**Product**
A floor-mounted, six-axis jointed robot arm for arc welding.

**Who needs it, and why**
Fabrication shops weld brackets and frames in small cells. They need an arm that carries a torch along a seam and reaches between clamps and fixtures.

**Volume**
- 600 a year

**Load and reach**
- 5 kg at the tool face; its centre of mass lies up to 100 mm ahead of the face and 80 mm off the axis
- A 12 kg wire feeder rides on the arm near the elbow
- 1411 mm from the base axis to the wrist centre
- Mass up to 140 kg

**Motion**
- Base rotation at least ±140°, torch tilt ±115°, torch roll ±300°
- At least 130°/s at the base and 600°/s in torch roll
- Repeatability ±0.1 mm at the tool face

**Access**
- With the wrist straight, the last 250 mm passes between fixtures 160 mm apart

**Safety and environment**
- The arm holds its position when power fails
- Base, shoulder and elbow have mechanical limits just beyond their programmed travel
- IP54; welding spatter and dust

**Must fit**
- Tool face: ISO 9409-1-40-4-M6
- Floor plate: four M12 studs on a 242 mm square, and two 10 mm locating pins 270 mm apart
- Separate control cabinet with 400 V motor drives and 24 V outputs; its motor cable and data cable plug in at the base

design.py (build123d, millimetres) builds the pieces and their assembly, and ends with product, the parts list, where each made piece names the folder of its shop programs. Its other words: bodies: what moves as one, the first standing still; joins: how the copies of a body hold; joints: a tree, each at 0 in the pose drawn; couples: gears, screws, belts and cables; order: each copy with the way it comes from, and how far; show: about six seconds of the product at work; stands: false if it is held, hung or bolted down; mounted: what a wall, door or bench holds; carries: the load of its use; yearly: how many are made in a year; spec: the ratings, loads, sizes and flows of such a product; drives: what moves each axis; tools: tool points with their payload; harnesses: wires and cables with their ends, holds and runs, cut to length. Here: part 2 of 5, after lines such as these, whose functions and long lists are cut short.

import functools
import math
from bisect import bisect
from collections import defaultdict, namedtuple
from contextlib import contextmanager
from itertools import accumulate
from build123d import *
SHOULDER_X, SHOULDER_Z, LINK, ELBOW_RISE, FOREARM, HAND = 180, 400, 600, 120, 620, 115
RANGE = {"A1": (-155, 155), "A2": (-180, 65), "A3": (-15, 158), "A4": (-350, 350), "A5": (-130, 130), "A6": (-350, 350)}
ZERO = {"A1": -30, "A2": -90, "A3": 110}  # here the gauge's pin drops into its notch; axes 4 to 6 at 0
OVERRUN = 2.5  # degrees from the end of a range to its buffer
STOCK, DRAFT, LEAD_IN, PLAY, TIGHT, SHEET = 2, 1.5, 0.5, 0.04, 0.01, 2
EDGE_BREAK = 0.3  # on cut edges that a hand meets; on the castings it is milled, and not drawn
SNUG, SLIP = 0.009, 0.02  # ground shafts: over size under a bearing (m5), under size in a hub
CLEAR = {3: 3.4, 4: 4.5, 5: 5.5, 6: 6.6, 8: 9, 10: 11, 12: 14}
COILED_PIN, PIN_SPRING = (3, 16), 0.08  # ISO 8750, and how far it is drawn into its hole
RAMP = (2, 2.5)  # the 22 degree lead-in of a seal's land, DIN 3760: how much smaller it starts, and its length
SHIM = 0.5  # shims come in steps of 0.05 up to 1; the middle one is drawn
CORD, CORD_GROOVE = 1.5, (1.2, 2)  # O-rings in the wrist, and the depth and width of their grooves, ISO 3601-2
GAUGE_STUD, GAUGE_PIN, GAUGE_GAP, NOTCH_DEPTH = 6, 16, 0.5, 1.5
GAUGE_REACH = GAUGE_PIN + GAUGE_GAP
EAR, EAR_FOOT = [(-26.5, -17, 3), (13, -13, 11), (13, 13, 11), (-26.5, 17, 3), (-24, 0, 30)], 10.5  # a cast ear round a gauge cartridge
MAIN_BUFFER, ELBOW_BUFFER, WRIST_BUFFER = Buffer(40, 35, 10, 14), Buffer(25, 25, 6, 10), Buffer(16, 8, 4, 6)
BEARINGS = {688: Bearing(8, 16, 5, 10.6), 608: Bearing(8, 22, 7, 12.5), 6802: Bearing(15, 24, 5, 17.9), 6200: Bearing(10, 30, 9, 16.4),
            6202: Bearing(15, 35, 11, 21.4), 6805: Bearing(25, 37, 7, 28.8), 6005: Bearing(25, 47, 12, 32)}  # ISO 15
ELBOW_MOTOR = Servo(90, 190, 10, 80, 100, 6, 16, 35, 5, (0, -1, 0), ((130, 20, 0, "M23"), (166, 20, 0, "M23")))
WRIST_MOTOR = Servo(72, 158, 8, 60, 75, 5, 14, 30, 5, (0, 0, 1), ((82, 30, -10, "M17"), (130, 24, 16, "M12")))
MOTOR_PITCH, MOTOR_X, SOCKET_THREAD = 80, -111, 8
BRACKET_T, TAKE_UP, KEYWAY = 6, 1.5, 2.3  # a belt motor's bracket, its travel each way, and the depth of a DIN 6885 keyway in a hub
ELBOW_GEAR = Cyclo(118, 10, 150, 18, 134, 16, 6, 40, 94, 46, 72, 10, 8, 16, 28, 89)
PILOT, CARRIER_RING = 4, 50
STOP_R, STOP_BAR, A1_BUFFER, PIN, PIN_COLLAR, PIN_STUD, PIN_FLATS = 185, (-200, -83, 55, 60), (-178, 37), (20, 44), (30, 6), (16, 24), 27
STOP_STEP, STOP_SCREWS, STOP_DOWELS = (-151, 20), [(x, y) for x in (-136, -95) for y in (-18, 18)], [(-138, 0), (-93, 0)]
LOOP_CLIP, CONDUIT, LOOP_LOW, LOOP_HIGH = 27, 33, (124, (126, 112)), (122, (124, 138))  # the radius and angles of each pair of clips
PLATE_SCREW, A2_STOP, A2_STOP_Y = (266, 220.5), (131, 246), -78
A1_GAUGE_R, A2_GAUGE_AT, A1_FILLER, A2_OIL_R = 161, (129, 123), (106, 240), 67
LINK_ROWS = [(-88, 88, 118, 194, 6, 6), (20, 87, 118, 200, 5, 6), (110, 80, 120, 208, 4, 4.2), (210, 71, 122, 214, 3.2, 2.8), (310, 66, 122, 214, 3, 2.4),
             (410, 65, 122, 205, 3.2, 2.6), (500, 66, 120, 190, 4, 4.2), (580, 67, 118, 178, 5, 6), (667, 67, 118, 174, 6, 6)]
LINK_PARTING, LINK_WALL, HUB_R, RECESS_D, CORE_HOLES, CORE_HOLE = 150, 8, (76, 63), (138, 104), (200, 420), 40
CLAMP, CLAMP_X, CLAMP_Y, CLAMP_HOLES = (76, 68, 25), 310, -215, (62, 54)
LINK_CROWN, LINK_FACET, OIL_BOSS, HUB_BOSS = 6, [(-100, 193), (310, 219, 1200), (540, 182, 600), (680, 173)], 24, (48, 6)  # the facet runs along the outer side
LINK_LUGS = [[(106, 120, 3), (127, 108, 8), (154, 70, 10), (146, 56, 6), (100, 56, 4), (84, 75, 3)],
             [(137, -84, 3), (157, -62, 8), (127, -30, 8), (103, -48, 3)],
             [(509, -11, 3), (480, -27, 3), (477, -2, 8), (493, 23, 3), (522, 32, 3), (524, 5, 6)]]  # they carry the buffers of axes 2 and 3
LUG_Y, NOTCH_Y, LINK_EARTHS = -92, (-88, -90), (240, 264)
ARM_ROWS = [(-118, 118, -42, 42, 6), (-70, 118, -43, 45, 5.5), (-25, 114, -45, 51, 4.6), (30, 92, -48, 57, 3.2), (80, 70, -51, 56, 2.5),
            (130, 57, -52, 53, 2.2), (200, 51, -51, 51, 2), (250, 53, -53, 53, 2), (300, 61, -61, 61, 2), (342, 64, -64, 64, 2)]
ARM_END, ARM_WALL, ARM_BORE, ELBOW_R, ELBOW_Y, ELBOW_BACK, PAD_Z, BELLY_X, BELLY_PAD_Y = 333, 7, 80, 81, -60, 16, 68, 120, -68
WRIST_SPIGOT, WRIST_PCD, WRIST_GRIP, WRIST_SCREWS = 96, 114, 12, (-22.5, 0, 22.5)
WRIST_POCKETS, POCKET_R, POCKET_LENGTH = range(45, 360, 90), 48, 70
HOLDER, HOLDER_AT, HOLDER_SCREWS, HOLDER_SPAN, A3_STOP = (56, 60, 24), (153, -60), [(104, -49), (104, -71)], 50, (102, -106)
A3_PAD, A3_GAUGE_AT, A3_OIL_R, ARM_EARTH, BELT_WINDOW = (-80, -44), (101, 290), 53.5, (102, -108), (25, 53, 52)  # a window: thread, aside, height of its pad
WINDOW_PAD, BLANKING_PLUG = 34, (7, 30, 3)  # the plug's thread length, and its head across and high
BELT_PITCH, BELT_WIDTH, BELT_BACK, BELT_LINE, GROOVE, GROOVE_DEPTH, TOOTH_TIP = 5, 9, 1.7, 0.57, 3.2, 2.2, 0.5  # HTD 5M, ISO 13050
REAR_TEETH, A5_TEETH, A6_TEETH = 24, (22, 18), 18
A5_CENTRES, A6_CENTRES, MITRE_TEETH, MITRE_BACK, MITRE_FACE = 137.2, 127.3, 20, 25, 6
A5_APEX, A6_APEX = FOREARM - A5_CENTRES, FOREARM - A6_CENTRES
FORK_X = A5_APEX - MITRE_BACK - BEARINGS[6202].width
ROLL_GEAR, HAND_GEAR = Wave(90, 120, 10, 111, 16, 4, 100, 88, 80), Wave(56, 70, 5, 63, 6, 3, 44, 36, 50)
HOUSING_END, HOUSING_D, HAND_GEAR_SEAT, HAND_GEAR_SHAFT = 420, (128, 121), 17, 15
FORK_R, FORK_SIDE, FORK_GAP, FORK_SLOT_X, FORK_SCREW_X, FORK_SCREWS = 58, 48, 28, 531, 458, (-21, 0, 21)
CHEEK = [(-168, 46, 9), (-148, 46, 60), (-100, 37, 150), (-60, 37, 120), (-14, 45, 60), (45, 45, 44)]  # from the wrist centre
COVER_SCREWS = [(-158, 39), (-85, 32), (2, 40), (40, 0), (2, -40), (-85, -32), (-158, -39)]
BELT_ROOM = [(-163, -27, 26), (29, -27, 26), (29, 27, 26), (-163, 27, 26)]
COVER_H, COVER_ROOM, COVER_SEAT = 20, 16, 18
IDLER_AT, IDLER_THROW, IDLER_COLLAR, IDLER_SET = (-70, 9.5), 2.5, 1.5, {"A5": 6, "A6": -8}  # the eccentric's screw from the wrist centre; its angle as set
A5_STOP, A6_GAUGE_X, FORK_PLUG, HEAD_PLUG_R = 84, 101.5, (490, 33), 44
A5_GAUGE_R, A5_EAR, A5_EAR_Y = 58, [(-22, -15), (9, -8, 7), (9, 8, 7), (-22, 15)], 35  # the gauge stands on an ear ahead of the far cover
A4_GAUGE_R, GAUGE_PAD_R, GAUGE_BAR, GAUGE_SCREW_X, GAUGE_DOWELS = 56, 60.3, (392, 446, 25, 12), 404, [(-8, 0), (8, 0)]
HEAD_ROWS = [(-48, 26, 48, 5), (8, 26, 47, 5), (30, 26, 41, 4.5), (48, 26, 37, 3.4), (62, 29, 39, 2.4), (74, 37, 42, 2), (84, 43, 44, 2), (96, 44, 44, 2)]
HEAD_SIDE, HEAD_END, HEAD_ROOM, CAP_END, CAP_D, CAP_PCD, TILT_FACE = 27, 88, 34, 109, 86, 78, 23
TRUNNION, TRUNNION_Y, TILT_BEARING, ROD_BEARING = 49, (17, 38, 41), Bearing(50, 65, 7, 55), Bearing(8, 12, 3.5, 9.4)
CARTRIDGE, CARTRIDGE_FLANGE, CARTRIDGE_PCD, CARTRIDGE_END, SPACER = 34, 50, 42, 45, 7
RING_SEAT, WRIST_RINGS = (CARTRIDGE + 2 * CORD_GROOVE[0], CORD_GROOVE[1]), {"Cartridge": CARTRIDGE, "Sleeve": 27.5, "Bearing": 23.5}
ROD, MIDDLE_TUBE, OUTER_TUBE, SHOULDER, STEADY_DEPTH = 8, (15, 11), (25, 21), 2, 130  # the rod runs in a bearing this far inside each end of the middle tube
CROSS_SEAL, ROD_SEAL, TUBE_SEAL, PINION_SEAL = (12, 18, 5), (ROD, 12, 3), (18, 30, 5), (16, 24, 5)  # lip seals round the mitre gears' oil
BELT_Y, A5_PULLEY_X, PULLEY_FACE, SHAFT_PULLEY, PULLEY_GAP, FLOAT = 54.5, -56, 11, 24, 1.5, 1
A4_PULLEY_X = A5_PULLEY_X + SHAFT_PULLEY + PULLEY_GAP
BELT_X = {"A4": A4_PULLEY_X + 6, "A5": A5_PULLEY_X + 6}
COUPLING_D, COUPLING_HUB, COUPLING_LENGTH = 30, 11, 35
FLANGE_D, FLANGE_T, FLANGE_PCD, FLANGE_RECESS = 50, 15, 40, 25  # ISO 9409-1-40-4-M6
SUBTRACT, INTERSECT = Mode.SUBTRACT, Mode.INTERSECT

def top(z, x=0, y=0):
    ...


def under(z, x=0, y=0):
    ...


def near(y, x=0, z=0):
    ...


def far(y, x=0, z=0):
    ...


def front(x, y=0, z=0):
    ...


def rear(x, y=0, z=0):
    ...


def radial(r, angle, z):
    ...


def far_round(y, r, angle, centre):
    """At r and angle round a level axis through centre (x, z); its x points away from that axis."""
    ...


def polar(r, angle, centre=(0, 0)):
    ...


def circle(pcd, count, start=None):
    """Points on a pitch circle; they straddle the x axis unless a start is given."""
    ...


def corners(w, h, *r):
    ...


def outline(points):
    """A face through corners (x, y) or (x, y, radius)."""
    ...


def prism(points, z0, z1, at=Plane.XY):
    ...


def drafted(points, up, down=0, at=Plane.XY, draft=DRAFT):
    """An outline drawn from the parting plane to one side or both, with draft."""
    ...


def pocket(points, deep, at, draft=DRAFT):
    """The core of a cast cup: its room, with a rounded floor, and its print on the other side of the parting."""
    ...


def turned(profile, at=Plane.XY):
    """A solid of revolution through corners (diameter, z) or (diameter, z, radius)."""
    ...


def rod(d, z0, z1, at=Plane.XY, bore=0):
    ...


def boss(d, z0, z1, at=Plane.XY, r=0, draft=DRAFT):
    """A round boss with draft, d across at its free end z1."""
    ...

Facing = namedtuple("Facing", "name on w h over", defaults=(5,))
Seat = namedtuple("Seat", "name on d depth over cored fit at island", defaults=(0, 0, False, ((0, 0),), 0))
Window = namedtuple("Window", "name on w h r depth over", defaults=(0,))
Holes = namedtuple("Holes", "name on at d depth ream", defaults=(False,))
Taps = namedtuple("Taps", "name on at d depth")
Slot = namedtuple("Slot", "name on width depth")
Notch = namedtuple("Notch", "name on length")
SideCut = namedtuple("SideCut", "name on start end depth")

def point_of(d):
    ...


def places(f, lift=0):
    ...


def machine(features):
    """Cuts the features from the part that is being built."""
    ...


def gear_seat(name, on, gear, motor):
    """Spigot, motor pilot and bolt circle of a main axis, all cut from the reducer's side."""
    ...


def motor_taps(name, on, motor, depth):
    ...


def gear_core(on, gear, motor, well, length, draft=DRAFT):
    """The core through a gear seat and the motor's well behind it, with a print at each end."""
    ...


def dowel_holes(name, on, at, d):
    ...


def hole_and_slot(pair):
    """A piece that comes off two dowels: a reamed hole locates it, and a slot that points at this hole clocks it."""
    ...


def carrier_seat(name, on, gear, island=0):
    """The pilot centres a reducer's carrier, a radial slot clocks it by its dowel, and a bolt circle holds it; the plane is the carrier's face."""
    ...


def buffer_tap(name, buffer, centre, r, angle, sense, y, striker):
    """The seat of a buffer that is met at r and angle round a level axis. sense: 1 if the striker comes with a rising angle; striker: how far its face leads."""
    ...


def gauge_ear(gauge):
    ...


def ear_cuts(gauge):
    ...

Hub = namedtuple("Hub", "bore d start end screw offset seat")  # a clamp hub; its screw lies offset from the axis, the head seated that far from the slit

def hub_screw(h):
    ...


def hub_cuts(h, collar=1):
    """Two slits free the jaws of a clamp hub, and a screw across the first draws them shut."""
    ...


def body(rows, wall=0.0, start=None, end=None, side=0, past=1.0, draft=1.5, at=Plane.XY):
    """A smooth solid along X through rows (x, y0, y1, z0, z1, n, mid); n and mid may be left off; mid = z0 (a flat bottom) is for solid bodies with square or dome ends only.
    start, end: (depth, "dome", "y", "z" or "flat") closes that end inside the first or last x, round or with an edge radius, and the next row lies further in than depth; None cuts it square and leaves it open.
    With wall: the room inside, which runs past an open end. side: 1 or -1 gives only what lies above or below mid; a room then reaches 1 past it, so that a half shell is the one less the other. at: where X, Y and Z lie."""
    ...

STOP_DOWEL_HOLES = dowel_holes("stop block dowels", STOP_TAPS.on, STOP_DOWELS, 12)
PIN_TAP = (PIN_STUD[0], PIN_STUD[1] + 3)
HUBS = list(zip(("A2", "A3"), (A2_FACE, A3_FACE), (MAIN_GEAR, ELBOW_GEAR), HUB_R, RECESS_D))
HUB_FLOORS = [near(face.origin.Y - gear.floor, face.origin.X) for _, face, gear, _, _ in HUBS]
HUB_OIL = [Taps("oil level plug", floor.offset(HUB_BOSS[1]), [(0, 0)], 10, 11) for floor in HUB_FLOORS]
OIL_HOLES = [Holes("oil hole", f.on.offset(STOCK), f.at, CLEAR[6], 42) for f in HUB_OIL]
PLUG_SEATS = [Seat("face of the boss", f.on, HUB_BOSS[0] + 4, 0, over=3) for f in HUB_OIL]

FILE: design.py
CLAMP_TAPS = Taps("clamp screws", near(CLAMP_Y, CLAMP_X), corners(*CLAMP_HOLES), 5, 12)
CORE_SEATS = Seat("core hole seats", far(-126), CORE_HOLE + 8, 0, over=6, at=[(x, 0) for x in CORE_HOLES])
LINK_EARTH_TAPS = Taps("earth screws", far(-119), [(x, 0) for x in LINK_EARTHS], 5, 10)
A2_BUFFERS = [buffer_tap("A2 buffer", MAIN_BUFFER, (0, 0), A2_STOP[0], A2_STOP[1] + end + sense * OVERRUN, sense, -110, PIN[0] / 2) for end, sense in zip(RANGE["A2"], (-1, 1))]
# Axis 3 ends with the pad under the forearm's motor housing on one buffer, and with its pin on the other.
A3_PIN_AT = Vector(A3_STOP[0], A3_STOP[1] + ELBOW_RISE)
A3_BUFFERS = [buffer_tap("A3 buffer", ELBOW_BUFFER, (LINK, 0), -A3_PAD[0], 180 - RANGE["A3"][0] + OVERRUN, 1, -105, -ELBOW_RISE - A3_PAD[1]),
              buffer_tap("A3 buffer", ELBOW_BUFFER, (LINK, 0), A3_PIN_AT.length, A3_PIN_AT.get_angle(Vector(1, 0)) - RANGE["A3"][1] - OVERRUN, -1, -105, PIN[0] / 2)]
LINK_NOTCHES = [Notch(f"{axis} gauge notch", far_round(y, r, angle + sense * ZERO[axis], (x, 0)), 5)
                for axis, y, (r, angle), sense, x in zip(("A2", "A3"), NOTCH_Y, (A2_GAUGE_AT, A3_GAUGE_AT), (1, -1), (0, LINK))]


def buffer_room(tap, buffer):
    """A pocket from the link's inner side, one wall of which is the buffer's seat."""
    length = buffer.height + 5
    return Window("buffer seat", Plane(tap.on.from_local_coords((-buffer.d / 2 - 1, 0, length / 2)), tap.on.z_dir, (0, 1, 0)), length, buffer.d + 20, 8.5, 0, over=buffer.d + 2)


BUFFER_ROOMS = [buffer_room(tap, buffer) for taps, buffer in ((A2_BUFFERS, MAIN_BUFFER), (A3_BUFFERS, ELBOW_BUFFER)) for tap in taps]
LINK_CUTS = [
    *[f for name, face, gear, r, _ in HUBS for f in (Seat(f"{name} hub face", face.offset(PILOT), 2 * r + 6, 0, over=6, island=OIL_BOSS), *carrier_seat(name, face, gear, OIL_BOSS))],
    CORE_SEATS, Seat("core holes", CORE_SEATS.on, CORE_HOLE, 12, at=CORE_SEATS.at), *BUFFER_ROOMS,
    Seat("earth seats", LINK_EARTH_TAPS.on, 20, 0, over=3, at=LINK_EARTH_TAPS.at), *[Seat("gauge land", f.on, 20, 0, over=3) for f in LINK_NOTCHES], *LINK_NOTCHES, LINK_EARTH_TAPS,
    *[Seat("screw seats", floor, d - 12, 0, over=HUB_BOSS[1] + 3, island=HUB_BOSS[0]) for floor, d in zip(HUB_FLOORS, RECESS_D)],
    Facing("clamp pad", CLAMP_TAPS.on, CLAMP[0] + 10, CLAMP[1] + 10), CLAMP_TAPS]


def link_rows(rows):
    return [(x, -half, half, inner, outer + LINK_CROWN, (n_out, n_in), LINK_PARTING) for x, half, inner, outer, n_in, n_out in rows]


def beyond_facet(inset=0):
    return prism([*((x, inset - y, *r) for x, y, *r in LINK_FACET), (LINK_FACET[-1][0], -240), (LINK_FACET[0][0], -240)], -100, 100)


@functools.cache
def link_skin():
    with BuildPart() as part:
        add(body(link_rows(LINK_ROWS), start=(LINK_ROWS[0][1], "z"), end=(LINK_ROWS[-1][1], "z"), at=Plane.XZ))
        add(beyond_facet(), mode=SUBTRACT)
        add([boss(2 * r - 4, -40, PILOT + STOCK, face, r=2) for _, face, _, r, _ in HUBS])
        add(drafted(corners(CLAMP[0] + 2, CLAMP[1] + 2, 6), 24 + STOCK, at=CLAMP_TAPS.on.offset(-24)))
        add([drafted(lug, 6, LINK_PARTING + LUG_Y, near(-LINK_PARTING)) for lug in LINK_LUGS])
        add([boss(14, -10, STOCK, on) for on in (*(f.on for f in LINK_NOTCHES), *map(Plane, places(LINK_EARTH_TAPS)))])
    return part.part


@functools.cache
def link_core():
    with BuildPart() as part:
        add(body(link_rows(LINK_ROWS[1:-1]), LINK_WALL, at=Plane.XZ))
        add(beyond_facet(LINK_WALL), mode=SUBTRACT)
        add([rod(d + 22, -120, 20, face) for _, face, _, _, d in HUBS], mode=SUBTRACT)
        add(rod(2 * A2_STOP[0] + 10, -LINK_WALL, 20, far(BUFFER_ROOMS[0].on.origin.Y)), mode=SUBTRACT)  # a thicker wall under the A2 buffers
        add([rod(14, -20, 0, Plane(p)) for p in places(CLAMP_TAPS) + places(LINK_EARTH_TAPS)], mode=SUBTRACT)
        add([boss(CORE_HOLE - 7, -20, 34, Plane(p)) for p in places(CORE_SEATS)])
    return part.part


def hub_cores():
    (wide, high), floor = HUB_BOSS, STOCK
    return [turned([(0, floor + high), (wide + 3, floor + high), (wide + 4, floor), (d + 4, floor, 5), (d, 100), (0, 100)], on) for on, d in zip(HUB_FLOORS, RECESS_D)]


def make_link_arm():
    with BuildPart() as part:
        add(link_skin())
        add([link_core(), *hub_cores()], mode=SUBTRACT)
        machine(OIL_HOLES + LINK_CUTS + PLUG_SEATS + HUB_OIL + A2_BUFFERS + A3_BUFFERS)
    return part.part


# ==== Forearm
A3_SEAT = near(ELBOW_Y, 0, -ELBOW_RISE)
A3_MOTOR_Y = ELBOW_Y + ELBOW_GEAR.motor_gap
MOTOR_SEATS = {"A4": -MOTOR_PITCH, "A6": 0, "A5": MOTOR_PITCH}
BULKHEAD_X = A4_PULLEY_X + SHAFT_PULLEY
BRACKET_X = MOTOR_X + BRACKET_T
WRIST_HOLES = Holes("wrist screws", front(ARM_END), [polar(WRIST_PCD / 2, a + b) for a in WRIST_POCKETS for b in WRIST_SCREWS], CLEAR[5], WRIST_GRIP + 2)
HOLDER_TAPS = Taps("holder screws", near(BELLY_PAD_Y), HOLDER_SCREWS, 6, 14)
A3_PIN = Taps("A3 stop pin", near(BELLY_PAD_Y), [A3_STOP], *PIN_TAP)
ARM_CLIPS = Taps("clip screws", far(ELBOW_BACK + 12), [(92, 82)], 6, 13)
ARM_EARTH_TAP = Taps("earth screw", far(ELBOW_BACK + 12, *ARM_EARTH), [(0, 0)], 5, 10)
A3_GAUGE = Taps("A3 gauge", far_round(NOTCH_Y[1] + GAUGE_REACH, *A3_GAUGE_AT, (0, -ELBOW_RISE)), [(0, 0)], 8, EAR_FOOT + 3)
A3_OIL = Taps("A3 oil filler and drain", far(A3_MOTOR_Y, 0, -ELBOW_RISE), circle(2 * A3_OIL_R, 2, 0), 10, 19)  # the oil is changed with the forearm upright
WRIST_DOWEL = dowel_holes("wrist dowel", front(ARM_END), [(WRIST_PCD / 2, 0)], 6)
BELT_WINDOWS = Taps("belt windows", top(BELT_WINDOW[2]), [(x, math.copysign(BELT_WINDOW[1], MOTOR_SEATS[axis])) for axis, x in BELT_X.items()], BELT_WINDOW[0], 17)
ARM_CUTS = [
    Seat("A3 reducer face", A3_SEAT, ELBOW_GEAR.flange_d + 3, 0, over=4, cored=ELBOW_GEAR.d - 12),
    *gear_seat("A3", A3_SEAT, ELBOW_GEAR, ELBOW_MOTOR),
    Window("holder pad", near(BELLY_PAD_Y, 104, -79), 44, 96, 11, 0, over=4), HOLDER_TAPS, A3_PIN,
    Seat("A3 motor seat", far(A3_MOTOR_Y, 0, -ELBOW_RISE), 124, 0, over=4, cored=ELBOW_MOTOR.pilot - 10),
    motor_taps("A3", far(A3_MOTOR_Y, 0, -ELBOW_RISE), ELBOW_MOTOR, 11.5),  # blind: oil stands behind this wall
    Seat("clip seats", ARM_CLIPS.on, 20, 0, over=4, at=ARM_CLIPS.at), ARM_CLIPS,
    Seat("earth seat", ARM_EARTH_TAP.on, 20, 0, over=4), ARM_EARTH_TAP, A3_OIL, *ear_cuts(A3_GAUGE),
    Facing("load pads", top(PAD_Z, 5), 210, 100), Taps("load pad screws", top(PAD_Z), [(x, y) for x in (-56, 77) for y in (-22, 22)], 8, 13),
    *[Window("window pad", Plane(p), WINDOW_PAD + 10, WINDOW_PAD + 2, 6, 0, over=4) for p in places(BELT_WINDOWS)], BELT_WINDOWS,
    Facing("motor face", rear(MOTOR_X), 250, 96, over=6),
    *[Facing("bracket face", rear(BRACKET_X, MOTOR_SEATS[axis]), MOTOR_PITCH + 2, 96, over=BRACKET_T) for axis in BELT_X],
    Seat("A6 motor pilot", rear(MOTOR_X), WRIST_MOTOR.pilot, BRACKET_T + 14, cored=WRIST_MOTOR.pilot - 8, fit=True),
    Seat("belt motor openings", rear(BRACKET_X), WRIST_MOTOR.pilot + 1, 14, cored=WRIST_MOTOR.pilot - 8, fit=True, at=[(MOTOR_SEATS[axis], 0) for axis in BELT_X]),
    Seat("floating bearing seat", rear(BULKHEAD_X), BEARINGS[6005].d + SLIP, 15, over=3, cored=38, fit=True),
    *[motor_taps(axis, rear(BRACKET_X if axis in BELT_X else MOTOR_X, y), WRIST_MOTOR, 14) for axis, y in MOTOR_SEATS.items()],
    Facing("wrist face", front(ARM_END), 140, 140, over=6),
    Seat("wrist spigot", front(ARM_END), WRIST_SPIGOT, PILOT + 1, cored=ARM_BORE - 2, fit=True), WRIST_HOLES, WRIST_DOWEL,
    *[SideCut("wrist screw pocket", Plane((ARM_END - WRIST_GRIP, 0, 0), (0, *polar(1, a)), (1, 0, 0)), POCKET_R, ARM_ROWS[-1][1] + 2, POCKET_LENGTH) for a in WRIST_POCKETS]]


def arm_rows(rows):
    return [(x, low, high, -half, half, n, 0) for x, half, low, high, n in rows]


@functools.cache
def forearm_skin():
    hub, face = near(0, 0, -ELBOW_RISE), STOCK - ELBOW_Y
    belly = [(-70, 0), (-72, -100, 10), (20, -150, 10), (BELLY_X + 2, -122, 16), (BELLY_X + 4, 0)]
    with BuildPart() as part:
        add(body(arm_rows(ARM_ROWS), at=Plane.XZ))
        add(drafted([(MOTOR_X - 5, -90), (ARM_END + 4, -90), (ARM_END + 4, 90), (MOTOR_X - 5, 90)], 130, 130, near(0)), mode=INTERSECT)
        add(drafted(belly, face - 1, ELBOW_BACK - 2, near(0)))
        add(turned([(0, -ELBOW_BACK), (2 * ELBOW_R - 1, -ELBOW_BACK, 3), (2 * ELBOW_R + 1, 0), (2 * ELBOW_R - 2, face, 2), (0, face)], hub))
        add(boss(ELBOW_GEAR.flange_d + 5, 130, face, hub, draft=3), mode=SUBTRACT)
        add(drafted(corners(32, 88, 12), STOCK - BELLY_PAD_Y, at=near(0, 103, -80)))
        add([boss(16, -28, STOCK, Plane(p)) for p in places(ARM_CLIPS) + places(ARM_EARTH_TAP)])
        add(gauge_ear(A3_GAUGE))
        add(drafted(corners(36, 35.5, 5), 115, at=near(0, A3_PAD[0], A3_PAD[1] + 15)))
        for x, length, half in ((-56, 56, 34), (77, 29, 36)):  # load pads
            pad = drafted(corners(length, 40, 1), half, half, near(0, x, PAD_Z - 17))
            add(pad & prism(corners(length + 1, 2 * half - 1, 13), 0, 2 * PAD_Z, top(0, x)))
        add(drafted(corners(40, 40, 4), 76, 76, near(0, -60, 31)))
        for x, y in BELT_WINDOWS.at:  # pads for the belt windows
            half = abs(y) + WINDOW_PAD / 2
            pad = drafted(corners(WINDOW_PAD + 6, 30, 2), half + 1, at=(near if y < 0 else far)(0, x, BELT_WINDOW[2] - 11.5))
            add(pad & prism(corners(WINDOW_PAD + 7, 2 * half, WINDOW_PAD / 2), 0, PAD_Z, top(0, x)))
    return part.part


@functools.cache
def forearm_core():
    rows = [*ARM_ROWS[:7], (250, 49, -49, 49, 2), (280, 48, -48, 48, 2)]
    with BuildPart() as part:
        add(prism([(20, -20), (20, -130), (BELLY_X - 8, -106, 8), (BELLY_X - 8, -20)], 8 - ELBOW_BACK, 37, near(0)))
        add([rod(2 * ELBOW_R - 4, -100, 100, A3_SEAT), rod(PIN_COLLAR[0], -40, 0, Plane(places(A3_PIN)[0]))], mode=SUBTRACT)
        add(body(arm_rows([(BRACKET_X + 13, *rows[0][1:]), *rows[1:]]), ARM_WALL, at=Plane.XZ))
        add(prism(corners(23, 72, 6), -70, 70, top(0, BULKHEAD_X + 9.5)), mode=SUBTRACT)  # web for the shafts' bearing
        add(turned([(0, -10), (41, -10), (41, 9.5), (62, 23.5), (0, 23.5)], front(BULKHEAD_X)))  # its funnel leads the wrist's shafts in from the front
        add(turned([(0, 260), (ARM_BORE - 2, 260), (ARM_BORE, ARM_END + 50), (0, ARM_END + 60)], front(0)))
        add([turned([(0, -26), (WRIST_MOTOR.pilot - 6, -26), (WRIST_MOTOR.pilot - 6, 12), (0, 12)], rear(MOTOR_X, y)) for y in MOTOR_SEATS.values()])
    return part.part


def elbow_core():
    return gear_core(A3_SEAT, ELBOW_GEAR, ELBOW_MOTOR, 127, 70)


def make_forearm():
    with BuildPart() as part:
        add(forearm_skin())
        add(forearm_core(), mode=SUBTRACT)
        add(elbow_core(), mode=SUBTRACT)
        machine(ARM_CUTS)
    return part.part


# ==== Wrist fork and its covers
def cheek():
    return [(x, -z, r) for x, z, r in CHEEK] + CHEEK[::-1]


CARTRIDGE_SEATS = {"A5": far(TRUNNION_Y[2], A5_APEX), "A6": near(-TRUNNION_Y[2], A6_APEX)}
CARTRIDGE_SCREWS = circle(CARTRIDGE_PCD, 4)
FORK_HOLES = Holes("A4 output screws", rear(FORK_X), [polar(ROLL_GEAR.out_pcd / 2, a + b) for a in (90, 270) for b in FORK_SCREWS], CLEAR[5], FORK_SCREW_X - FORK_X + 2)
TILT_TAPS = Taps("A5 reducer screws", far(TILT_FACE + HAND_GEAR_SEAT, FOREARM), circle(HAND_GEAR.pcd, HAND_GEAR.screws), HAND_GEAR.screw, 8)
COVER_TAPS = [Taps("cover screws", on, COVER_SCREWS, 4, 10) for on in (near(-FORK_SIDE, FOREARM), far(FORK_SIDE, FOREARM))]
IDLER_TAPS = [Taps("idler screw", f.on, [IDLER_AT], 4, 12) for f in COVER_TAPS]
A5_BUFFERS = [buffer_tap("A5 buffer", WRIST_BUFFER, (FOREARM, 0), A5_STOP, end + sense * OVERRUN, sense, 0, HEAD_ROWS[-1][2]) for end, sense in zip(RANGE["A5"], (-1, 1))]
A5_GAUGE = Taps("A5 gauge", far(FORK_SIDE, FOREARM + A5_GAUGE_R), [(0, 0)], 8, FORK_SIDE - A5_EAR_Y + 3)
ROD_END = A6_APEX + MITRE_BACK + BEARINGS[688].width
FORK_OIL = [Taps("oil plug", side(sign * FORK_PLUG[1], FORK_PLUG[0]), [(0, 0)], 10, 20) for side, sign in ((top, 1), (under, -1))]
FORK_CUTS = [
    Facing("skirt", rear(FORK_X - PILOT), 130, 130),
    Notch("A4 gauge notch", Plane((FORK_X - PILOT, 0, -A4_GAUGE_R), (0, 0, 1), (-1, 0, 0)), 5),
    Seat("A4 output pilot", rear(FORK_X - PILOT), ROLL_GEAR.output, PILOT, fit=True),
    Seat("gear room", rear(FORK_X), 33, A6_APEX + MITRE_BACK - FORK_X + 0.5),
    Seat("tube bearing seat", rear(FORK_X), BEARINGS[6202].d - TIGHT, BEARINGS[6202].width, fit=True),
    Seat("rod bearing seat", rear(A6_APEX + MITRE_BACK + 0.5), BEARINGS[688].d + SLIP, BEARINGS[688].width - 0.5 + SHIM, fit=True),
    Seat("bearing relief", rear(ROD_END + SHIM), 13, 1), FORK_HOLES,
    *[Facing("cover face", side(y, FOREARM - 50), 238, 130, over=12) for side, y in ((near, -FORK_SIDE), (far, FORK_SIDE))],
    *[f for on in CARTRIDGE_SEATS.values() for f in (Seat("cartridge recess", on, CARTRIDGE_FLANGE + 1, 0, over=FORK_SIDE - TRUNNION_Y[2]),
                                                     Seat("O-ring seat", on, *RING_SEAT, fit=True), Seat("cartridge seat", on.offset(-RING_SEAT[1]), CARTRIDGE, 33, over=RING_SEAT[1], fit=True),
                                                     Taps("cartridge screws", on, CARTRIDGE_SCREWS, 3, 8))],
    Seat("A5 reducer recess", TILT_TAPS.on, HAND_GEAR.flange_d + 1, 0, over=FORK_SIDE - TILT_TAPS.on.origin.Y),
    Seat("A5 reducer seat", TILT_TAPS.on, HAND_GEAR.d, 16, fit=True), TILT_TAPS,
    Seat("tilt bearing seat", near(-FORK_SIDE, FOREARM), TILT_BEARING.d + SLIP, FORK_SIDE - TRUNNION_Y[1] + TILT_BEARING.width + FLOAT, fit=True),  # only the A5 reducer locates the head
    Seat("trunnion passage", near(-FORK_SIDE, FOREARM), TILT_BEARING.d - 4, 24), *COVER_TAPS, *IDLER_TAPS, A5_GAUGE,
    *[Window("screw pocket", side(z, FORK_SCREW_X + 38), 76, 49, 4, 0, over=22) for side, z in ((top, 36), (under, -36))],
    *[Window("slot for the head", side(z, FORK_SLOT_X + 78), 156, 2 * FORK_GAP, 11, 47) for side, z in ((top, 46), (under, -46))],
    *[Window("relief for the head's neck", side(z, FOREARM - 58), 64, 2 * FORK_GAP + 12, 6, 0, over=20) for side, z in ((top, 25), (under, -25))],
    *[f for plug in FORK_OIL for f in (Seat("plug seat", plug.on, 18, 0, over=4), plug)],
    *[f for tap in A5_BUFFERS for f in (Window("buffer seat", tap.on, 2 * FORK_GAP - 8, 44, 9, 0, over=14), tap)]]
COVER_CUTS = [
    Facing("joint face", under(0, -62), 230, 100),
    Holes("screw holes", under(0), COVER_SCREWS, CLEAR[4], COVER_SEAT + 1),
    Seat("screw seats", top(COVER_SEAT), 9, 0, over=COVER_H - COVER_SEAT + 1, at=COVER_SCREWS)]

@functools.cache
def fork_skin():
    wide, slot = FORK_SIDE + 3.5, FORK_GAP - 3.5
    plan = [(FORK_X - 8, -70), (FORK_X + 8, -70), (FORK_X + 8, -wide), (FOREARM + 75, -wide), (FOREARM + 75, -slot), (FORK_SLOT_X + 3.5, -slot, 9)]
    with BuildPart() as part:
        add(prism(cheek(), -wide - 1, wide + 1, near(0, FOREARM)))
        add(turned([(0, FORK_X - 10), (2 * FORK_R, FORK_X - 10), (2 * FORK_R, FORK_SCREW_X + 4, 20), (84, 500, 80), (70, FORK_SLOT_X + 14), (0, FORK_SLOT_X + 14)], front(0)))
        add(prism(A5_EAR, -20, 10, A5_GAUGE.on) & drafted(corners(60, 20), 20, 20, top(0, A5_GAUGE.on.origin.X, A5_EAR_Y + 10)))
        add(drafted(plan + [(p[0], -p[1], *p[2:]) for p in plan[::-1]], 62, 62), mode=INTERSECT)
    return part.part


def fork_core():
    with BuildPart() as part:
        add(turned([(0, FORK_X - 45), (27, FORK_X - 40), (27, A6_APEX + 20), (0, A6_APEX + 20)], front(0)))
        add([turned([(0, -32), (26, -32), (26, 40), (0, 45)], on) for on in CARTRIDGE_SEATS.values()])
    return part.part


def make_fork():
    with BuildPart() as part:
        add(fork_skin())
        machine(FORK_CUTS)
    return part.part


def cover_skin():
    with BuildPart() as part:
        add(drafted(cheek(), COVER_H + STOCK, at=top(-STOCK), draft=2))
        fillet(part.edges().group_by(Axis.Z)[-1], 4)
        add(boss(29, COVER_H - 1, COVER_H + 1, top(0, -40), draft=20))
    return part.part


def cover_room():
    return pocket(BELT_ROOM, COVER_ROOM + STOCK, top(-STOCK), 3)


def make_wrist_cover():
    with BuildPart() as part:
        add(cover_skin())
        add(cover_room(), mode=SUBTRACT)
        machine(COVER_CUTS)
    return part.part


# ==== Tilting head
OUTPUT_SCREWS = [polar(HAND_GEAR.out_pcd / 2, a + b) for a in (90, 180, 270, 0) for b in (-15, 15)]
A6_FACE = HAND - FLANGE_T + PILOT
A6_SEAT = A6_FACE - HAND_GEAR_SEAT - HAND_GEAR.flange
A6_TAPS = Taps("A6 reducer screws", front(A6_SEAT), circle(HAND_GEAR.pcd, HAND_GEAR.screws), HAND_GEAR.screw, 6)
CAP_TAPS = Taps("cap screws", front(HEAD_END), circle(CAP_PCD, 8), 3, 7)
A5_NOTCH = Notch("A5 gauge notch", far(FORK_SIDE - GAUGE_REACH, A5_GAUGE_R), 4)
HEAD_OIL = [Taps("oil plug", on, [(0, 0)], 10, 11) for on in (rear(-HEAD_PLUG_R), under(-HEAD_PLUG_R))]
HEAD_CUTS = [
    Facing("cap face", front(HEAD_END), 100, 100),
    Seat("A6 reducer seat", front(HEAD_END), HAND_GEAR.flange_d, HEAD_END - A6_SEAT, fit=True),
    Seat("pinion bearing seat", front(A6_SEAT), BEARINGS[6200].d + SLIP, A6_SEAT - MITRE_BACK + SHIM, fit=True),
    Seat("passage for the pinion", front(MITRE_BACK), 27.5, 16), A6_TAPS, CAP_TAPS,
    *[Seat("side face", on, 68, 0, over=4) for on in (near(-HEAD_SIDE), far(HEAD_SIDE))],
    Seat("gauge land", A5_NOTCH.on, 14, 0, over=4), A5_NOTCH,
    Seat("trunnion seat", near(-HEAD_SIDE), TRUNNION, HEAD_SIDE - TRUNNION_Y[0], fit=True),
    Seat("ways for the output screws", near(-TRUNNION_Y[0]), 8, TRUNNION_Y[0] + TILT_FACE - 4, at=OUTPUT_SCREWS),
    Seat("gear room", near(-HEAD_SIDE), HEAD_ROOM, HEAD_SIDE + TILT_FACE - 4, cored=HEAD_ROOM - 12),
    Taps("trunnion screws", near(-TRUNNION_Y[0]), CARTRIDGE_SCREWS, 3, 9),
    Seat("A5 output pilot", far(HEAD_SIDE), HAND_GEAR.output, HEAD_SIDE - TILT_FACE, fit=True),
    Holes("A5 output screws", far(TILT_FACE), OUTPUT_SCREWS, CLEAR[4], 6),
    *[f for plug in HEAD_OIL for f in (Seat("plug seat", plug.on, 18, 0, over=6), plug, Holes("oil hole", plug.on, plug.at, 6, HEAD_PLUG_R - HEAD_ROOM / 2 + 1))]]


@functools.cache
def head_skin():
    with BuildPart() as part:
        add(body([(x, -high, high, -half, half, n, 0) for x, half, high, n in HEAD_ROWS], start=(HEAD_ROWS[0][2], "z"), at=Plane.XZ))
        add(drafted([(-60, -60), (HEAD_END + 3, -60), (HEAD_END + 3, 60), (-60, 60)], 50, 50, near(0)), mode=INTERSECT)
        add([boss(60, 10, HEAD_SIDE + STOCK, on, draft=8) for on in (near(0), far(0))])
        add(boss(10, -10, STOCK, A5_NOTCH.on))
    return part.part


def head_core():
    with BuildPart() as part:
        add(turned([(0, 0), (24, 0), (24, HEAD_END + 30), (0, HEAD_END + 34)], front(0)))
        add(boss(HEAD_ROOM - 12, -16, HEAD_SIDE + 26, near(0)))
    return part.part


def make_head():
    with BuildPart() as part:
        add(head_skin())
        machine(HEAD_CUTS)
    return part.part


# ==== Turned pieces: the outside and the bore as corners (diameter, z), both with z rising
Turning = namedtuple("Turning", "outside inside groove", defaults=(None,))
Groove = namedtuple("Groove", "mouth root z")  # for an O-ring: two diameters, and its middle


def chamfered(steps, size=LEAD_IN):
    """A stepped profile with a lead-in at both ends; a negative size for a bore."""
    (d0, z0), (d1, z1) = steps[0], steps[-1]
    return [(d0 - 2 * size, z0), (d0, z0 + abs(size)), *steps[1:-1], (d1, z1 - abs(size)), (d1 - 2 * size, z1)]


def stepped(start, *steps):
    """Corners from a start z and steps (diameter, end z)."""
    return [p for z0, (d, z1) in zip([start, *(z for _, z in steps)], steps) for p in ((d, z0), (d, z1))]


def blank(turning):
    whole, g, half = turned(turning.outside + turning.inside[::-1]), turning.groove, CORD_GROOVE[1] / 2
    return whole - rod(max(g[:2]), g.z - half, g.z + half, bore=min(g[:2])) if g else whole


def seal_land(d, entry, end):
    """Corners of the land under a lip seal, with its lead-in at the entry."""
    return sorted([(d - RAMP[0], entry), (d, entry + math.copysign(RAMP[1], end - entry)), (d, end)], key=lambda p: p[1])


def set_screw_tap(d, bore, z, angle):
    return Taps("set screw", radial(d / 2, angle, z), [(0, 0)], 4, (d - bore) / 2 + 2)


def cross_hole(d, z):
    return Holes("cross hole", radial(d / 2, 0, z), [(0, 0)], COILED_PIN[0], d + 0.5, ream=True)


HOUSING_LENGTH = HOUSING_END - ARM_END
WRIST_HOUSING = Turning(chamfered([*stepped(-PILOT, (WRIST_SPIGOT - PLAY, 0)), (HOUSING_D[0] - 2 * EDGE_BREAK, 0), *stepped(EDGE_BREAK, (HOUSING_D[0], 24)), (HOUSING_D[1], HOUSING_LENGTH)]),
                        chamfered(stepped(-PILOT, (86, HOUSING_LENGTH - 24), (ROLL_GEAR.d, HOUSING_LENGTH)), -LEAD_IN))
ROLL_TAPS = Taps("A4 reducer screws", top(HOUSING_LENGTH), circle(ROLL_GEAR.pcd, ROLL_GEAR.screws), ROLL_GEAR.screw, 12)
GAUGE_PAD_TAP = Taps("gauge holder screw", radial(GAUGE_PAD_R, 270, GAUGE_SCREW_X - ARM_END), [(0, 0)], 5, 10)
GAUGE_PAD_DOWELS = dowel_holes("gauge holder dowels", GAUGE_PAD_TAP.on, GAUGE_DOWELS, 4)
WRIST_SLOT = Slot("wrist dowel slot", under(0, *WRIST_DOWEL.at[0]), WRIST_DOWEL.d + SLIP, WRIST_DOWEL.depth)  # the spigot centres the wrist, and this clocks it
HOUSING_CUTS = [Taps("wrist screws", under(0), WRIST_HOLES.at, 5, 15), WRIST_SLOT, ROLL_TAPS,
                Window("gauge pad", GAUGE_PAD_TAP.on, 38, 30, 5, 0, over=3), GAUGE_PAD_TAP, GAUGE_PAD_DOWELS]
CAP_LENGTH, CAP_GRIP, SHAFT_SEAL = CAP_END - HEAD_END, 10, (FLANGE_D, 62, 5)  # seal to DIN 3760
HEAD_CAP = Turning(chamfered([(CAP_D, 0), (CAP_D, 8), (CAP_D - 5, CAP_LENGTH)]),
                   chamfered(stepped(0, (HAND_GEAR.flange_d, 3), (HAND_GEAR.d + 1, CAP_LENGTH - SHAFT_SEAL[2]), (SHAFT_SEAL[1], CAP_LENGTH)), -LEAD_IN))
A6_GAUGE = Taps("A6 gauge", radial(FLANGE_D / 2 + GAUGE_REACH, 0, A6_GAUGE_X - HEAD_END), [(0, 0)], 8, GAUGE_STUD + 1)
CAP_CUTS = [Seat("screw seats", top(CAP_GRIP), 9, 0, over=CAP_LENGTH - CAP_GRIP, at=CAP_TAPS.at), Holes("screw holes", top(CAP_GRIP), CAP_TAPS.at, CLEAR[3], CAP_GRIP + 0.5),
            Seat("gauge seat", A6_GAUGE.on, 14, 0, over=3), A6_GAUGE, Holes("hole for the gauge pin", A6_GAUGE.on, [(0, 0)], 3.5, GAUGE_PIN - 2)]
TOOL_FLANGE = Turning(chamfered(stepped(0, (FLANGE_D, FLANGE_T))), chamfered(stepped(0, (HAND_GEAR.output, PILOT), (14, FLANGE_T - 6), (FLANGE_RECESS, FLANGE_T)), -LEAD_IN))
FLANGE_SCREWS = Holes("A6 output screws", top(FLANGE_T - 5), OUTPUT_SCREWS[:6], CLEAR[4], 6.5)
FLANGE_CUTS = [Seat("screw seats", top(FLANGE_T), 7.5, 5, at=FLANGE_SCREWS.at), FLANGE_SCREWS,
               Taps("tool screws", top(FLANGE_T), circle(FLANGE_PCD, 4), 6, 7), Holes("locating pin", top(FLANGE_T), [(FLANGE_PCD / 2, 0)], 6, 7, ream=True),
               Notch("A6 gauge notch", radial(FLANGE_D / 2, 270, A6_GAUGE_X - HAND + FLANGE_T - 1), 3)]
CARTRIDGE_BEARINGS = (MITRE_BACK, MITRE_BACK + BEARINGS[608].width + SPACER)
CARTRIDGE_LIP = CARTRIDGE_BEARINGS[1] + BEARINGS[608].width
BEARING_CARTRIDGE = Turning(chamfered(stepped(MITRE_BACK, (CARTRIDGE - PLAY, TRUNNION_Y[2] + SHIM), (CARTRIDGE_FLANGE, CARTRIDGE_END), (28, CARTRIDGE_LIP + 1.5))),
                            chamfered(stepped(MITRE_BACK, (BEARINGS[608].d - TIGHT, CARTRIDGE_LIP), (19, CARTRIDGE_LIP + 1.5)), -0.3))
CARTRIDGE_CUTS = [Holes("screw holes", top(CARTRIDGE_END), CARTRIDGE_SCREWS, CLEAR[3], 5)]
BEARING_SPACER = Turning(chamfered(stepped(0, (BEARINGS[608].d + TIGHT, SPACER)), 0.3), chamfered(stepped(0, (CROSS_SEAL[1], SPACER)), -0.3))  # it carries the seal
TRUNNION_RING = Turning(chamfered(stepped(TRUNNION_Y[0], (TRUNNION - SLIP, HEAD_SIDE + 1), (TILT_BEARING.bore + 2 * SNUG, TRUNNION_Y[1]), (54, TRUNNION_Y[2]))),
                        chamfered(stepped(TRUNNION_Y[0], (CARTRIDGE, TRUNNION_Y[2] - RING_SEAT[1]), (RING_SEAT[0], TRUNNION_Y[2])), -0.3))
TRUNNION_CUTS = [Holes("screw holes", top(TRUNNION_Y[2]), CARTRIDGE_SCREWS, CLEAR[3], TRUNNION_Y[2] - TRUNNION_Y[0] + 0.5), Taps("puller threads", top(TRUNNION_Y[2]), circle(43, 2), 3, 8)]
MITRE_PIN, SHAFT_START, SOCKET_Z = 20.5, 12, A6_SEAT - HAND_GEAR_SHAFT - 2
WAVE_PIN, SLEEVE_X, SLEEVE_END = BELT_Y - TILT_FACE, MITRE_BACK + BEARINGS[6200].width, A6_SEAT - SHIM
PINION_SEAL_X, PINION_HUB = SLEEVE_X + 3, Hub(ROD, 20, A6_SEAT - 10, A6_SEAT - 2, 3, 6.7, 4)  # the clamp takes the reducer's shaft wherever the shims put the pinion
PINION_LAND, PINION_HARD = seal_land(PINION_SEAL[0], SLEEVE_X, PINION_SEAL_X + 8), (PINION_SEAL_X - 2, PINION_SEAL_X + 4)
PINION_SHAFT = Turning(chamfered([*stepped(SHAFT_START, (ROD - SLIP, MITRE_BACK), (BEARINGS[6200].bore + SNUG, SLEEVE_X)), *PINION_LAND, *stepped(PINION_LAND[-1][1], (PINION_HUB.d, PINION_HUB.end))]),
                       [(0, SHAFT_START), (0, SOCKET_Z - point_of(ROD)), (ROD, SOCKET_Z), (ROD, PINION_HUB.end)])
# The sleeve holds the pinion's bearing between two shims; its seal and O-ring keep the oil at the gears
PINION_SLEEVE = Turning(chamfered(stepped(SLEEVE_X, (BEARINGS[6200].d - PLAY, SLEEVE_END)), 0.3),
                        chamfered(stepped(SLEEVE_X, (PINION_SEAL[1], PINION_SEAL_X + PINION_SEAL[2]), (PINION_HUB.d + 2, PINION_HUB.start - 6), (26, SLEEVE_END)), -LEAD_IN),
                        Groove(BEARINGS[6200].d - PLAY, BEARINGS[6200].d - 2 * CORD_GROOVE[0], SLEEVE_X + 12))
SLEEVE_CUTS = [Seat("way to the clamp screw", hub_screw(PINION_HUB), 7, 0, over=11)]
IDLER_TOP, IDLER_GRIP, IDLER_FLATS = IDLER_COLLAR + 2 * BEARINGS[6802].width, 10, 11
IDLER_END = IDLER_TOP + 3
IDLER_ECCENTRIC = Turning(chamfered(stepped(0, (17.5, IDLER_COLLAR), (BEARINGS[6802].bore + SNUG, IDLER_END)), 0.3), [(0, 0), (0, IDLER_END)])
IDLER_CUTS = [Holes("screw hole", top(IDLER_END), [(-IDLER_THROW, 0)], CLEAR[4], IDLER_END + 0.5), Seat("screw seat", top(IDLER_END, -IDLER_THROW), 7.5, IDLER_END - IDLER_GRIP),
              *[Window("spanner flat", top(IDLER_END, 0, side * (IDLER_FLATS / 2 + 6)), 20, 12, 4, IDLER_END - IDLER_TOP) for side in (1, -1)]]
HUB_SCREW, OUTBOARD = 24, {axis: x - MOTOR_X - 16.5 for axis, x in BELT_X.items()}  # a motor pulley's set screw and its bearing, from the motor's flange


def motor_bracket(axis):
    """It carries a bearing close behind the motor's pulley, which takes the belt's pull off the motor's shaft."""
    b, end = BEARINGS[6805], OUTBOARD[axis] + BEARINGS[6805].width
    return Turning(chamfered(stepped(0, (94, BRACKET_T), (WRIST_MOTOR.pilot - 2 * TAKE_UP, 18), (45, end))),
                   chamfered(stepped(0, (WRIST_MOTOR.pilot, 3.5), (b.d - 4, OUTBOARD[axis]), (b.d - TIGHT, end)), -LEAD_IN))


BRACKET_CUTS = [*[Window("side", under(0, *polar(WRIST_MOTOR.side / 2 + 11, a)), *((22, 78), (78, 22))[a // 90 % 2], 7, BRACKET_T + 0.5) for a in range(0, 360, 90)],
                Holes("screw holes", under(0), circle(WRIST_MOTOR.pcd, 4), CLEAR[WRIST_MOTOR.screw] + 2 * TAKE_UP, BRACKET_T + 0.5)]
BRACKET_PORT = Holes("way to the set screw", radial(22.5, 90, HUB_SCREW), [(0, 0)], 9, 8)
PIN_RELIEF = (13.7, 3)
STOP_PIN = Turning(chamfered(stepped(-PIN_STUD[1], (PIN_STUD[0], 0), PIN_COLLAR, PIN), 1), [(0, -PIN_STUD[1]), (0, PIN[1])])
PIN_CUTS = [Window("spanner flat", top(PIN_COLLAR[1], side * (PIN_FLATS / 2 + 9)), 18, 30, 6, PIN_COLLAR[1] + 0.5) for side in (1, -1)]
PINION_CUTS = [cross_hole(ROD, MITRE_PIN), *hub_cuts(PINION_HUB)]


def make_wrist_housing():
    with BuildPart() as part:
        add(blank(WRIST_HOUSING))
        machine(HOUSING_CUTS)
    return part.part


def make_head_cap():
    with BuildPart() as part:
        add(blank(HEAD_CAP))
        machine(CAP_CUTS)
    return part.part


def make_tool_flange():
    with BuildPart() as part:
        add(blank(TOOL_FLANGE))
        machine(FLANGE_CUTS)
    return part.part


def make_bearing_cartridge():
    with BuildPart() as part:
        add(blank(BEARING_CARTRIDGE))
        machine(CARTRIDGE_CUTS)
    return part.part


def make_bearing_spacer():
    with BuildPart() as part:
        add(blank(BEARING_SPACER))
    return part.part


def make_trunnion():
    with BuildPart() as part:
        add(blank(TRUNNION_RING))
        machine(TRUNNION_CUTS)
    return part.part


def make_pinion_shaft():
    with BuildPart() as part:
        add(blank(PINION_SHAFT))
        machine(PINION_CUTS)
    return part.part


def make_pinion_sleeve():
    with BuildPart() as part:
        add(blank(PINION_SLEEVE))
        machine(SLEEVE_CUTS)
    return part.part


def make_motor_bracket(axis):
    with BuildPart() as part:
        add(blank(motor_bracket(axis)))
        machine([*BRACKET_CUTS, BRACKET_PORT])
    return part.part


def make_idler_eccentric():
    with BuildPart() as part:
        add(blank(IDLER_ECCENTRIC))
        machine(IDLER_CUTS)
    return part.part


def make_stop_pin():
    with BuildPart() as part:
        add(blank(STOP_PIN))
        add(rod(PIN_COLLAR[0], -PIN_RELIEF[1], 0, bore=PIN_RELIEF[0]), mode=SUBTRACT)
        machine(PIN_CUTS)
    return part.part


# ==== Shafts of the wrist drives
Shaft = namedtuple("Shaft", "d bore start end pins seats land hard", defaults=(None,))  # hard: the stretch that a lip seal runs on
WAVE_HUB, WAVE_SOCKET = Hub(OUTER_TUBE[0], 44, 30.5, 40, 4, 16.5, 6), 25  # measured backward from the A4 reducer's seat
GEAR_HUB = Hub(MIDDLE_TUBE[0], 29, 18, MITRE_BACK - 1, 3, 10.2, 4)
COUPLING_X = MOTOR_X + WRIST_MOTOR.shaft_length - COUPLING_HUB
FLOATING_X, ROD_START = A4_PULLEY_X + FLOAT, COUPLING_X + COUPLING_LENGTH - COUPLING_HUB - RAMP[1]
A4_TUBE = Shaft(*OUTER_TUBE, FLOATING_X + BEARINGS[6802].width + FLOAT, HOUSING_END - WAVE_SOCKET, (), [(BULKHEAD_X, BEARINGS[6005].width)],
                stepped(BULKHEAD_X + BEARINGS[6005].width, (OUTER_TUBE[0] + SHOULDER, HOUSING_END - WAVE_HUB.end - 1)))
A5_TUBE = Shaft(*MIDDLE_TUBE, A5_PULLEY_X + BEARINGS[688].width + 0.5, A5_APEX - SHAFT_START, (), [(FLOATING_X, BEARINGS[6802].width), (FORK_X, BEARINGS[6202].width)],
                seal_land(TUBE_SEAL[0], FLOATING_X + BEARINGS[6802].width, FORK_X), (FORK_X - 12, FORK_X))
A6_ROD = Shaft(ROD, 0, ROD_START, ROD_END, (A6_APEX + MITRE_PIN,), [(A6_APEX + MITRE_BACK, BEARINGS[688].width)],
               seal_land(ROD - SLIP, ROD_START, A6_APEX + MITRE_BACK), (A5_TUBE.end - 8, A5_TUBE.end + 4))
CROSS_SHAFT = Shaft(ROD, 0, SHAFT_START, 60, (MITRE_PIN, BELT_Y), [(z, BEARINGS[608].width) for z in CARTRIDGE_BEARINGS],
                    seal_land(CROSS_SEAL[0], CARTRIDGE_BEARINGS[1], CARTRIDGE_BEARINGS[1] - SPACER), (CARTRIDGE_BEARINGS[1] - SPACER + 0.5, CARTRIDGE_BEARINGS[1] - 1))
STEADIES = (A5_TUBE.start + STEADY_DEPTH, A5_TUBE.end - STEADY_DEPTH)


def ground_steps(s):
    """Corners of a shaft that is full only at its bearing seats (start, width), and along its land."""
    points, last = [], s.start
    for zone in sorted([s.land, *(stepped(z, (s.d + SNUG, z + width)) for z, width in s.seats)], key=lambda zone: zone[0][1]):
        points += stepped(last, (s.d - SLIP, zone[0][1])) * (zone[0][1] > last) + zone
        last = zone[-1][1]
    return points + stepped(last, (s.d - SLIP, s.end)) * (last < s.end)


def shaft_ends(points, size):
    """Chamfers at the ends that have no seal's lead-in."""
    return chamfered(points, size) if points[0][0] == points[1][0] else [points[0], *chamfered(points, size)[2:]]


def shaft(s, bores=()):
    with BuildPart() as part:
        add(blank(Turning(shaft_ends(ground_steps(s), 0.4), chamfered(stepped(s.start, *bores), -0.3) if bores else stepped(s.start, (s.bore, s.end)))))
        if s.pins:
            machine(shaft_holes(s))
    return part.part


def shaft_holes(s):
    return [cross_hole(s.d, z) for z in s.pins]


def make_a4_tube():
    return shaft(A4_TUBE)


def make_a5_tube():
    return shaft(A5_TUBE, [(ROD_BEARING.d + SLIP, STEADIES[0]), (A5_TUBE.bore, STEADIES[1]), (ROD_BEARING.d + SLIP, A5_TUBE.end)])


def make_a6_rod():
    return shaft(A6_ROD)


def make_cross_shaft():
    return shaft(CROSS_SHAFT)


# ==== Toothed pulleys; the two of a belt have their flanges on opposite sides
Pulley = namedtuple("Pulley", "teeth turning open_end flange_side holes keyed hub")


def over_teeth(teeth):
    return round(teeth * BELT_PITCH / math.pi - 2 * BELT_LINE, 1)


def pulley_of(teeth, start, steps, bores, open_end, flange_side, holes, keyed=False, hub=None, groove=None):
    return Pulley(teeth, Turning(chamfered(stepped(start, *steps), 0.3), chamfered(stepped(start, *bores), -0.3), groove), open_end, flange_side, holes, keyed, hub)


def shaft_pulley(seat, bore, collar, length, groove=None):
    """It is clamped on its tube, and its collar touches only the inner ring of the bearing ahead of it."""
    d, end = over_teeth(REAR_TEETH), min(length - 1, SHAFT_PULLEY)
    hub = Hub(bore, bore + 19, end - 9.5, end, 4, bore / 2 + 4, 6)
    steps = [(d, PULLEY_FACE), *[(d + 3, PULLEY_FACE + 1)] * (hub.d < d), (hub.d, hub.end), (collar, length)]
    return pulley_of(REAR_TEETH, 0, steps, [seat, (bore, length)], 0, PULLEY_FACE, hub_cuts(hub, length - end), hub=hub, groove=groove)


def motor_pulley(axis):
    d, z, b, bore = over_teeth(REAR_TEETH), BELT_X[axis] - MOTOR_X, BEARINGS[6805], WRIST_MOTOR.shaft
    steps = [(b.bore - 1, OUTBOARD[axis]), (b.bore + SNUG, OUTBOARD[axis] + b.width), (28, z - 7), (d + 3, z - 6), (d, z + 6)]
    holes = [set_screw_tap(b.bore, bore, HUB_SCREW, 90), Holes("relief for the broach", top(z + 6), [(0, 0)], 19.5, z + 2 - WRIST_MOTOR.shaft_length)]
    return pulley_of(REAR_TEETH, 4, steps, [(bore, z + 6)], z + 6, z - 6, holes, keyed=True)


def side_pulley(teeth, start, flange_inside):
    d, hub = over_teeth(teeth), [(11.5, BELT_Y - 6)] * (start < BELT_Y - 6)
    steps = [(d + 4, BELT_Y - 5), (d, BELT_Y + 6)] if flange_inside else [(d, BELT_Y + 5), (d + 4, BELT_Y + 7)]
    return pulley_of(teeth, start, hub + steps, [(ROD, steps[-1][1])], *((BELT_Y + 6, BELT_Y - 5) if flange_inside else (BELT_Y - 6, BELT_Y + 5)), [cross_hole(d, BELT_Y)])


# The bearing between the two tubes floats in the A4 pulley, with room to both sides; an O-ring keeps its outer ring from creeping.
FLOATING_SEAT = (BEARINGS[6802].d + SLIP, BEARINGS[6802].width + 2 * FLOAT)
A4_TUBE_PULLEY = shaft_pulley(FLOATING_SEAT, OUTER_TUBE[0], 31, SHAFT_PULLEY, Groove(FLOATING_SEAT[0], BEARINGS[6802].d + 2 * CORD_GROOVE[0], FLOATING_SEAT[1] / 2))
A5_TUBE_PULLEY = shaft_pulley((BEARINGS[688].d - TIGHT, BEARINGS[688].width), MIDDLE_TUBE[0], 17.5, FLOATING_X - A5_PULLEY_X)
A4_MOTOR_PULLEY, A5_MOTOR_PULLEY = motor_pulley("A4"), motor_pulley("A5")
A5_FORK_PULLEY, A5_HEAD_PULLEY = side_pulley(A5_TEETH[0], CARTRIDGE_LIP, False), side_pulley(A5_TEETH[1], CARTRIDGE_LIP, True)
A6_FORK_PULLEY, A6_HEAD_PULLEY = side_pulley(A6_TEETH, CARTRIDGE_LIP, True), side_pulley(A6_TEETH, CARTRIDGE_LIP, False)


def keyway(length):
    m = WRIST_MOTOR
    return prism(corners(2 * KEYWAY, m.key), 0, length, top(0, m.shaft / 2))


def pulley(p):
    r = over_teeth(p.teeth) / 2
    flank = [(r - GROOVE_DEPTH, GROOVE / 2, GROOVE / 2), (r, GROOVE / 2, TOOTH_TIP), (r, GROOVE / 2 + TOOTH_TIP, 0), (r + 1, GROOVE / 2 + TOOTH_TIP, 0)]
    with BuildPart() as part:
        add(blank(p.turning))
        with BuildSketch(top(p.open_end)):
            with PolarLocations(0, p.teeth):
                add(outline(flank + [(x, -y, edge) for x, y, edge in flank[::-1]]))
        extrude(amount=p.flange_side - p.open_end, mode=SUBTRACT)
        machine(p.holes)
        if p.keyed:
            add(keyway(p.open_end), mode=SUBTRACT)
    return part.part


def make_a4_tube_pulley():
    return pulley(A4_TUBE_PULLEY)


def make_a5_tube_pulley():
    return pulley(A5_TUBE_PULLEY)


def make_a4_motor_pulley():
    return pulley(A4_MOTOR_PULLEY)


def make_a5_motor_pulley():
    return pulley(A5_MOTOR_PULLEY)


def make_a5_fork_pulley():
    return pulley(A5_FORK_PULLEY)


def make_a5_head_pulley():
    return pulley(A5_HEAD_PULLEY)


def make_a6_fork_pulley():
    return pulley(A6_FORK_PULLEY)


def make_a6_head_pulley():
    return pulley(A6_HEAD_PULLEY)


# ==== Blocks sawn from flat bar: (x from, x to, width, height)
CLAMP_BAR = (-CLAMP[0] / 2, CLAMP[0] / 2, *CLAMP[1:])
CLAMP_EARTH = Taps("earth screw", under(0), [(-CLAMP_HOLES[0] / 2, 0)], 5, 10.5)
CLAMP_CUTS = [Seat("conduit bed", front(CLAMP[0] / 2, 0, CLAMP[2]), CONDUIT, CLAMP[0] / 2 + 1), Seat("conduit bed", rear(-CLAMP[0] / 2, 0, CLAMP[2]), CONDUIT, CLAMP[0] / 2 + 1),
              Holes("screw holes", under(0), CLAMP_TAPS.at, CLEAR[5], CLAMP[2] + 0.5), CLAMP_EARTH]
HOLDER_BAR, HOLDER_CAP_BAR = (HOLDER_SCREWS[0][0] - 10 - HOLDER_AT[0], 0, *HOLDER[1:]), (0, HOLDER[0] / 2, *HOLDER[1:])
HOLDER_CAP_SCREWS = Holes("cap screws", front(HOLDER[0] / 2 - 6, 0, HOLDER[2] / 2), [(-HOLDER_SPAN / 2, 0), (HOLDER_SPAN / 2, 0)], CLEAR[4], HOLDER[0] / 2 - 5.5)
HOLDER_BED = Seat("conduit bed", top(HOLDER[2]), CONDUIT, HOLDER[2] + 0.5)
HOLDER_CUTS = [HOLDER_BED, Holes("fixing holes", top(HOLDER[2]), [(x - HOLDER_AT[0], z - HOLDER_AT[1]) for x, z in HOLDER_SCREWS], CLEAR[6], HOLDER[2] + 0.5),
               Taps("cap screws", front(0, 0, HOLDER[2] / 2), HOLDER_CAP_SCREWS.at, 4, 10)]
HOLDER_CAP_CUTS = [HOLDER_BED, Seat("screw seats", HOLDER_CAP_SCREWS.on, 7.5, 0, over=6, at=HOLDER_CAP_SCREWS.at), HOLDER_CAP_SCREWS]
STOP_HOLES = Holes("screw holes", top(STOP_STEP[1]), STOP_SCREWS, CLEAR[10], STOP_STEP[1] + 0.5)
A1_BUFFERS = [Taps("buffer", side(sign * STOP_BAR[2] / 2, *A1_BUFFER), [(0, 0)], MAIN_BUFFER.thread, MAIN_BUFFER.stud + 3) for side, sign in ((near, -1), (far, 1))]
SADDLE_TAPS = [Taps("saddle screws", side(sign * STOP_BAR[2] / 2, -115.5, 10), [(-6.5, 0), (6.5, 0)], 5, 10) for side, sign in ((near, -1), (far, 1))]
STOP_CUTS = [Window("step under the cable loop", top(STOP_STEP[1], STOP_STEP[0] + 40), 80, 80, 11, 0, over=STOP_BAR[3] - STOP_STEP[1]), STOP_HOLES,
             *hole_and_slot(STOP_DOWEL_HOLES._replace(on=STOP_HOLES.on, depth=STOP_STEP[1] + 0.7)), Notch("A1 gauge notch", top(STOP_BAR[3], -A1_GAUGE_R), 10), *A1_BUFFERS, *SADDLE_TAPS]
# The holder's cartridge slants forward, into the notch in the rear edge of the fork's skirt.
A4_GAUGE = Taps("A4 gauge", Plane((FORK_X - PILOT - GAUGE_GAP, 0, A4_GAUGE_R - GAUGE_PAD_R), (0, 1, 0), (-1, 0, 1)).offset(GAUGE_PIN), [(0, 0)], 8, GAUGE_PIN)
GAUGE_HOLDER_CUTS = [Holes("screw hole", under(0, GAUGE_SCREW_X), [(0, 0)], CLEAR[5], GAUGE_BAR[3] + 0.5), *hole_and_slot(GAUGE_PAD_DOWELS._replace(on=under(0, GAUGE_SCREW_X))),
                     Seat("gauge seat", A4_GAUGE.on, 15, 0, over=16), A4_GAUGE]


def block(bar, features):
    x0, x1, width, height = bar
    with BuildPart() as part:
        with BuildSketch(front(x0, 0, height / 2)):
            RectangleRounded(width, height, 1)
        extrude(amount=x1 - x0)
        machine(features)
    return part.part


def make_conduit_clamp():
    return block(CLAMP_BAR, CLAMP_CUTS)
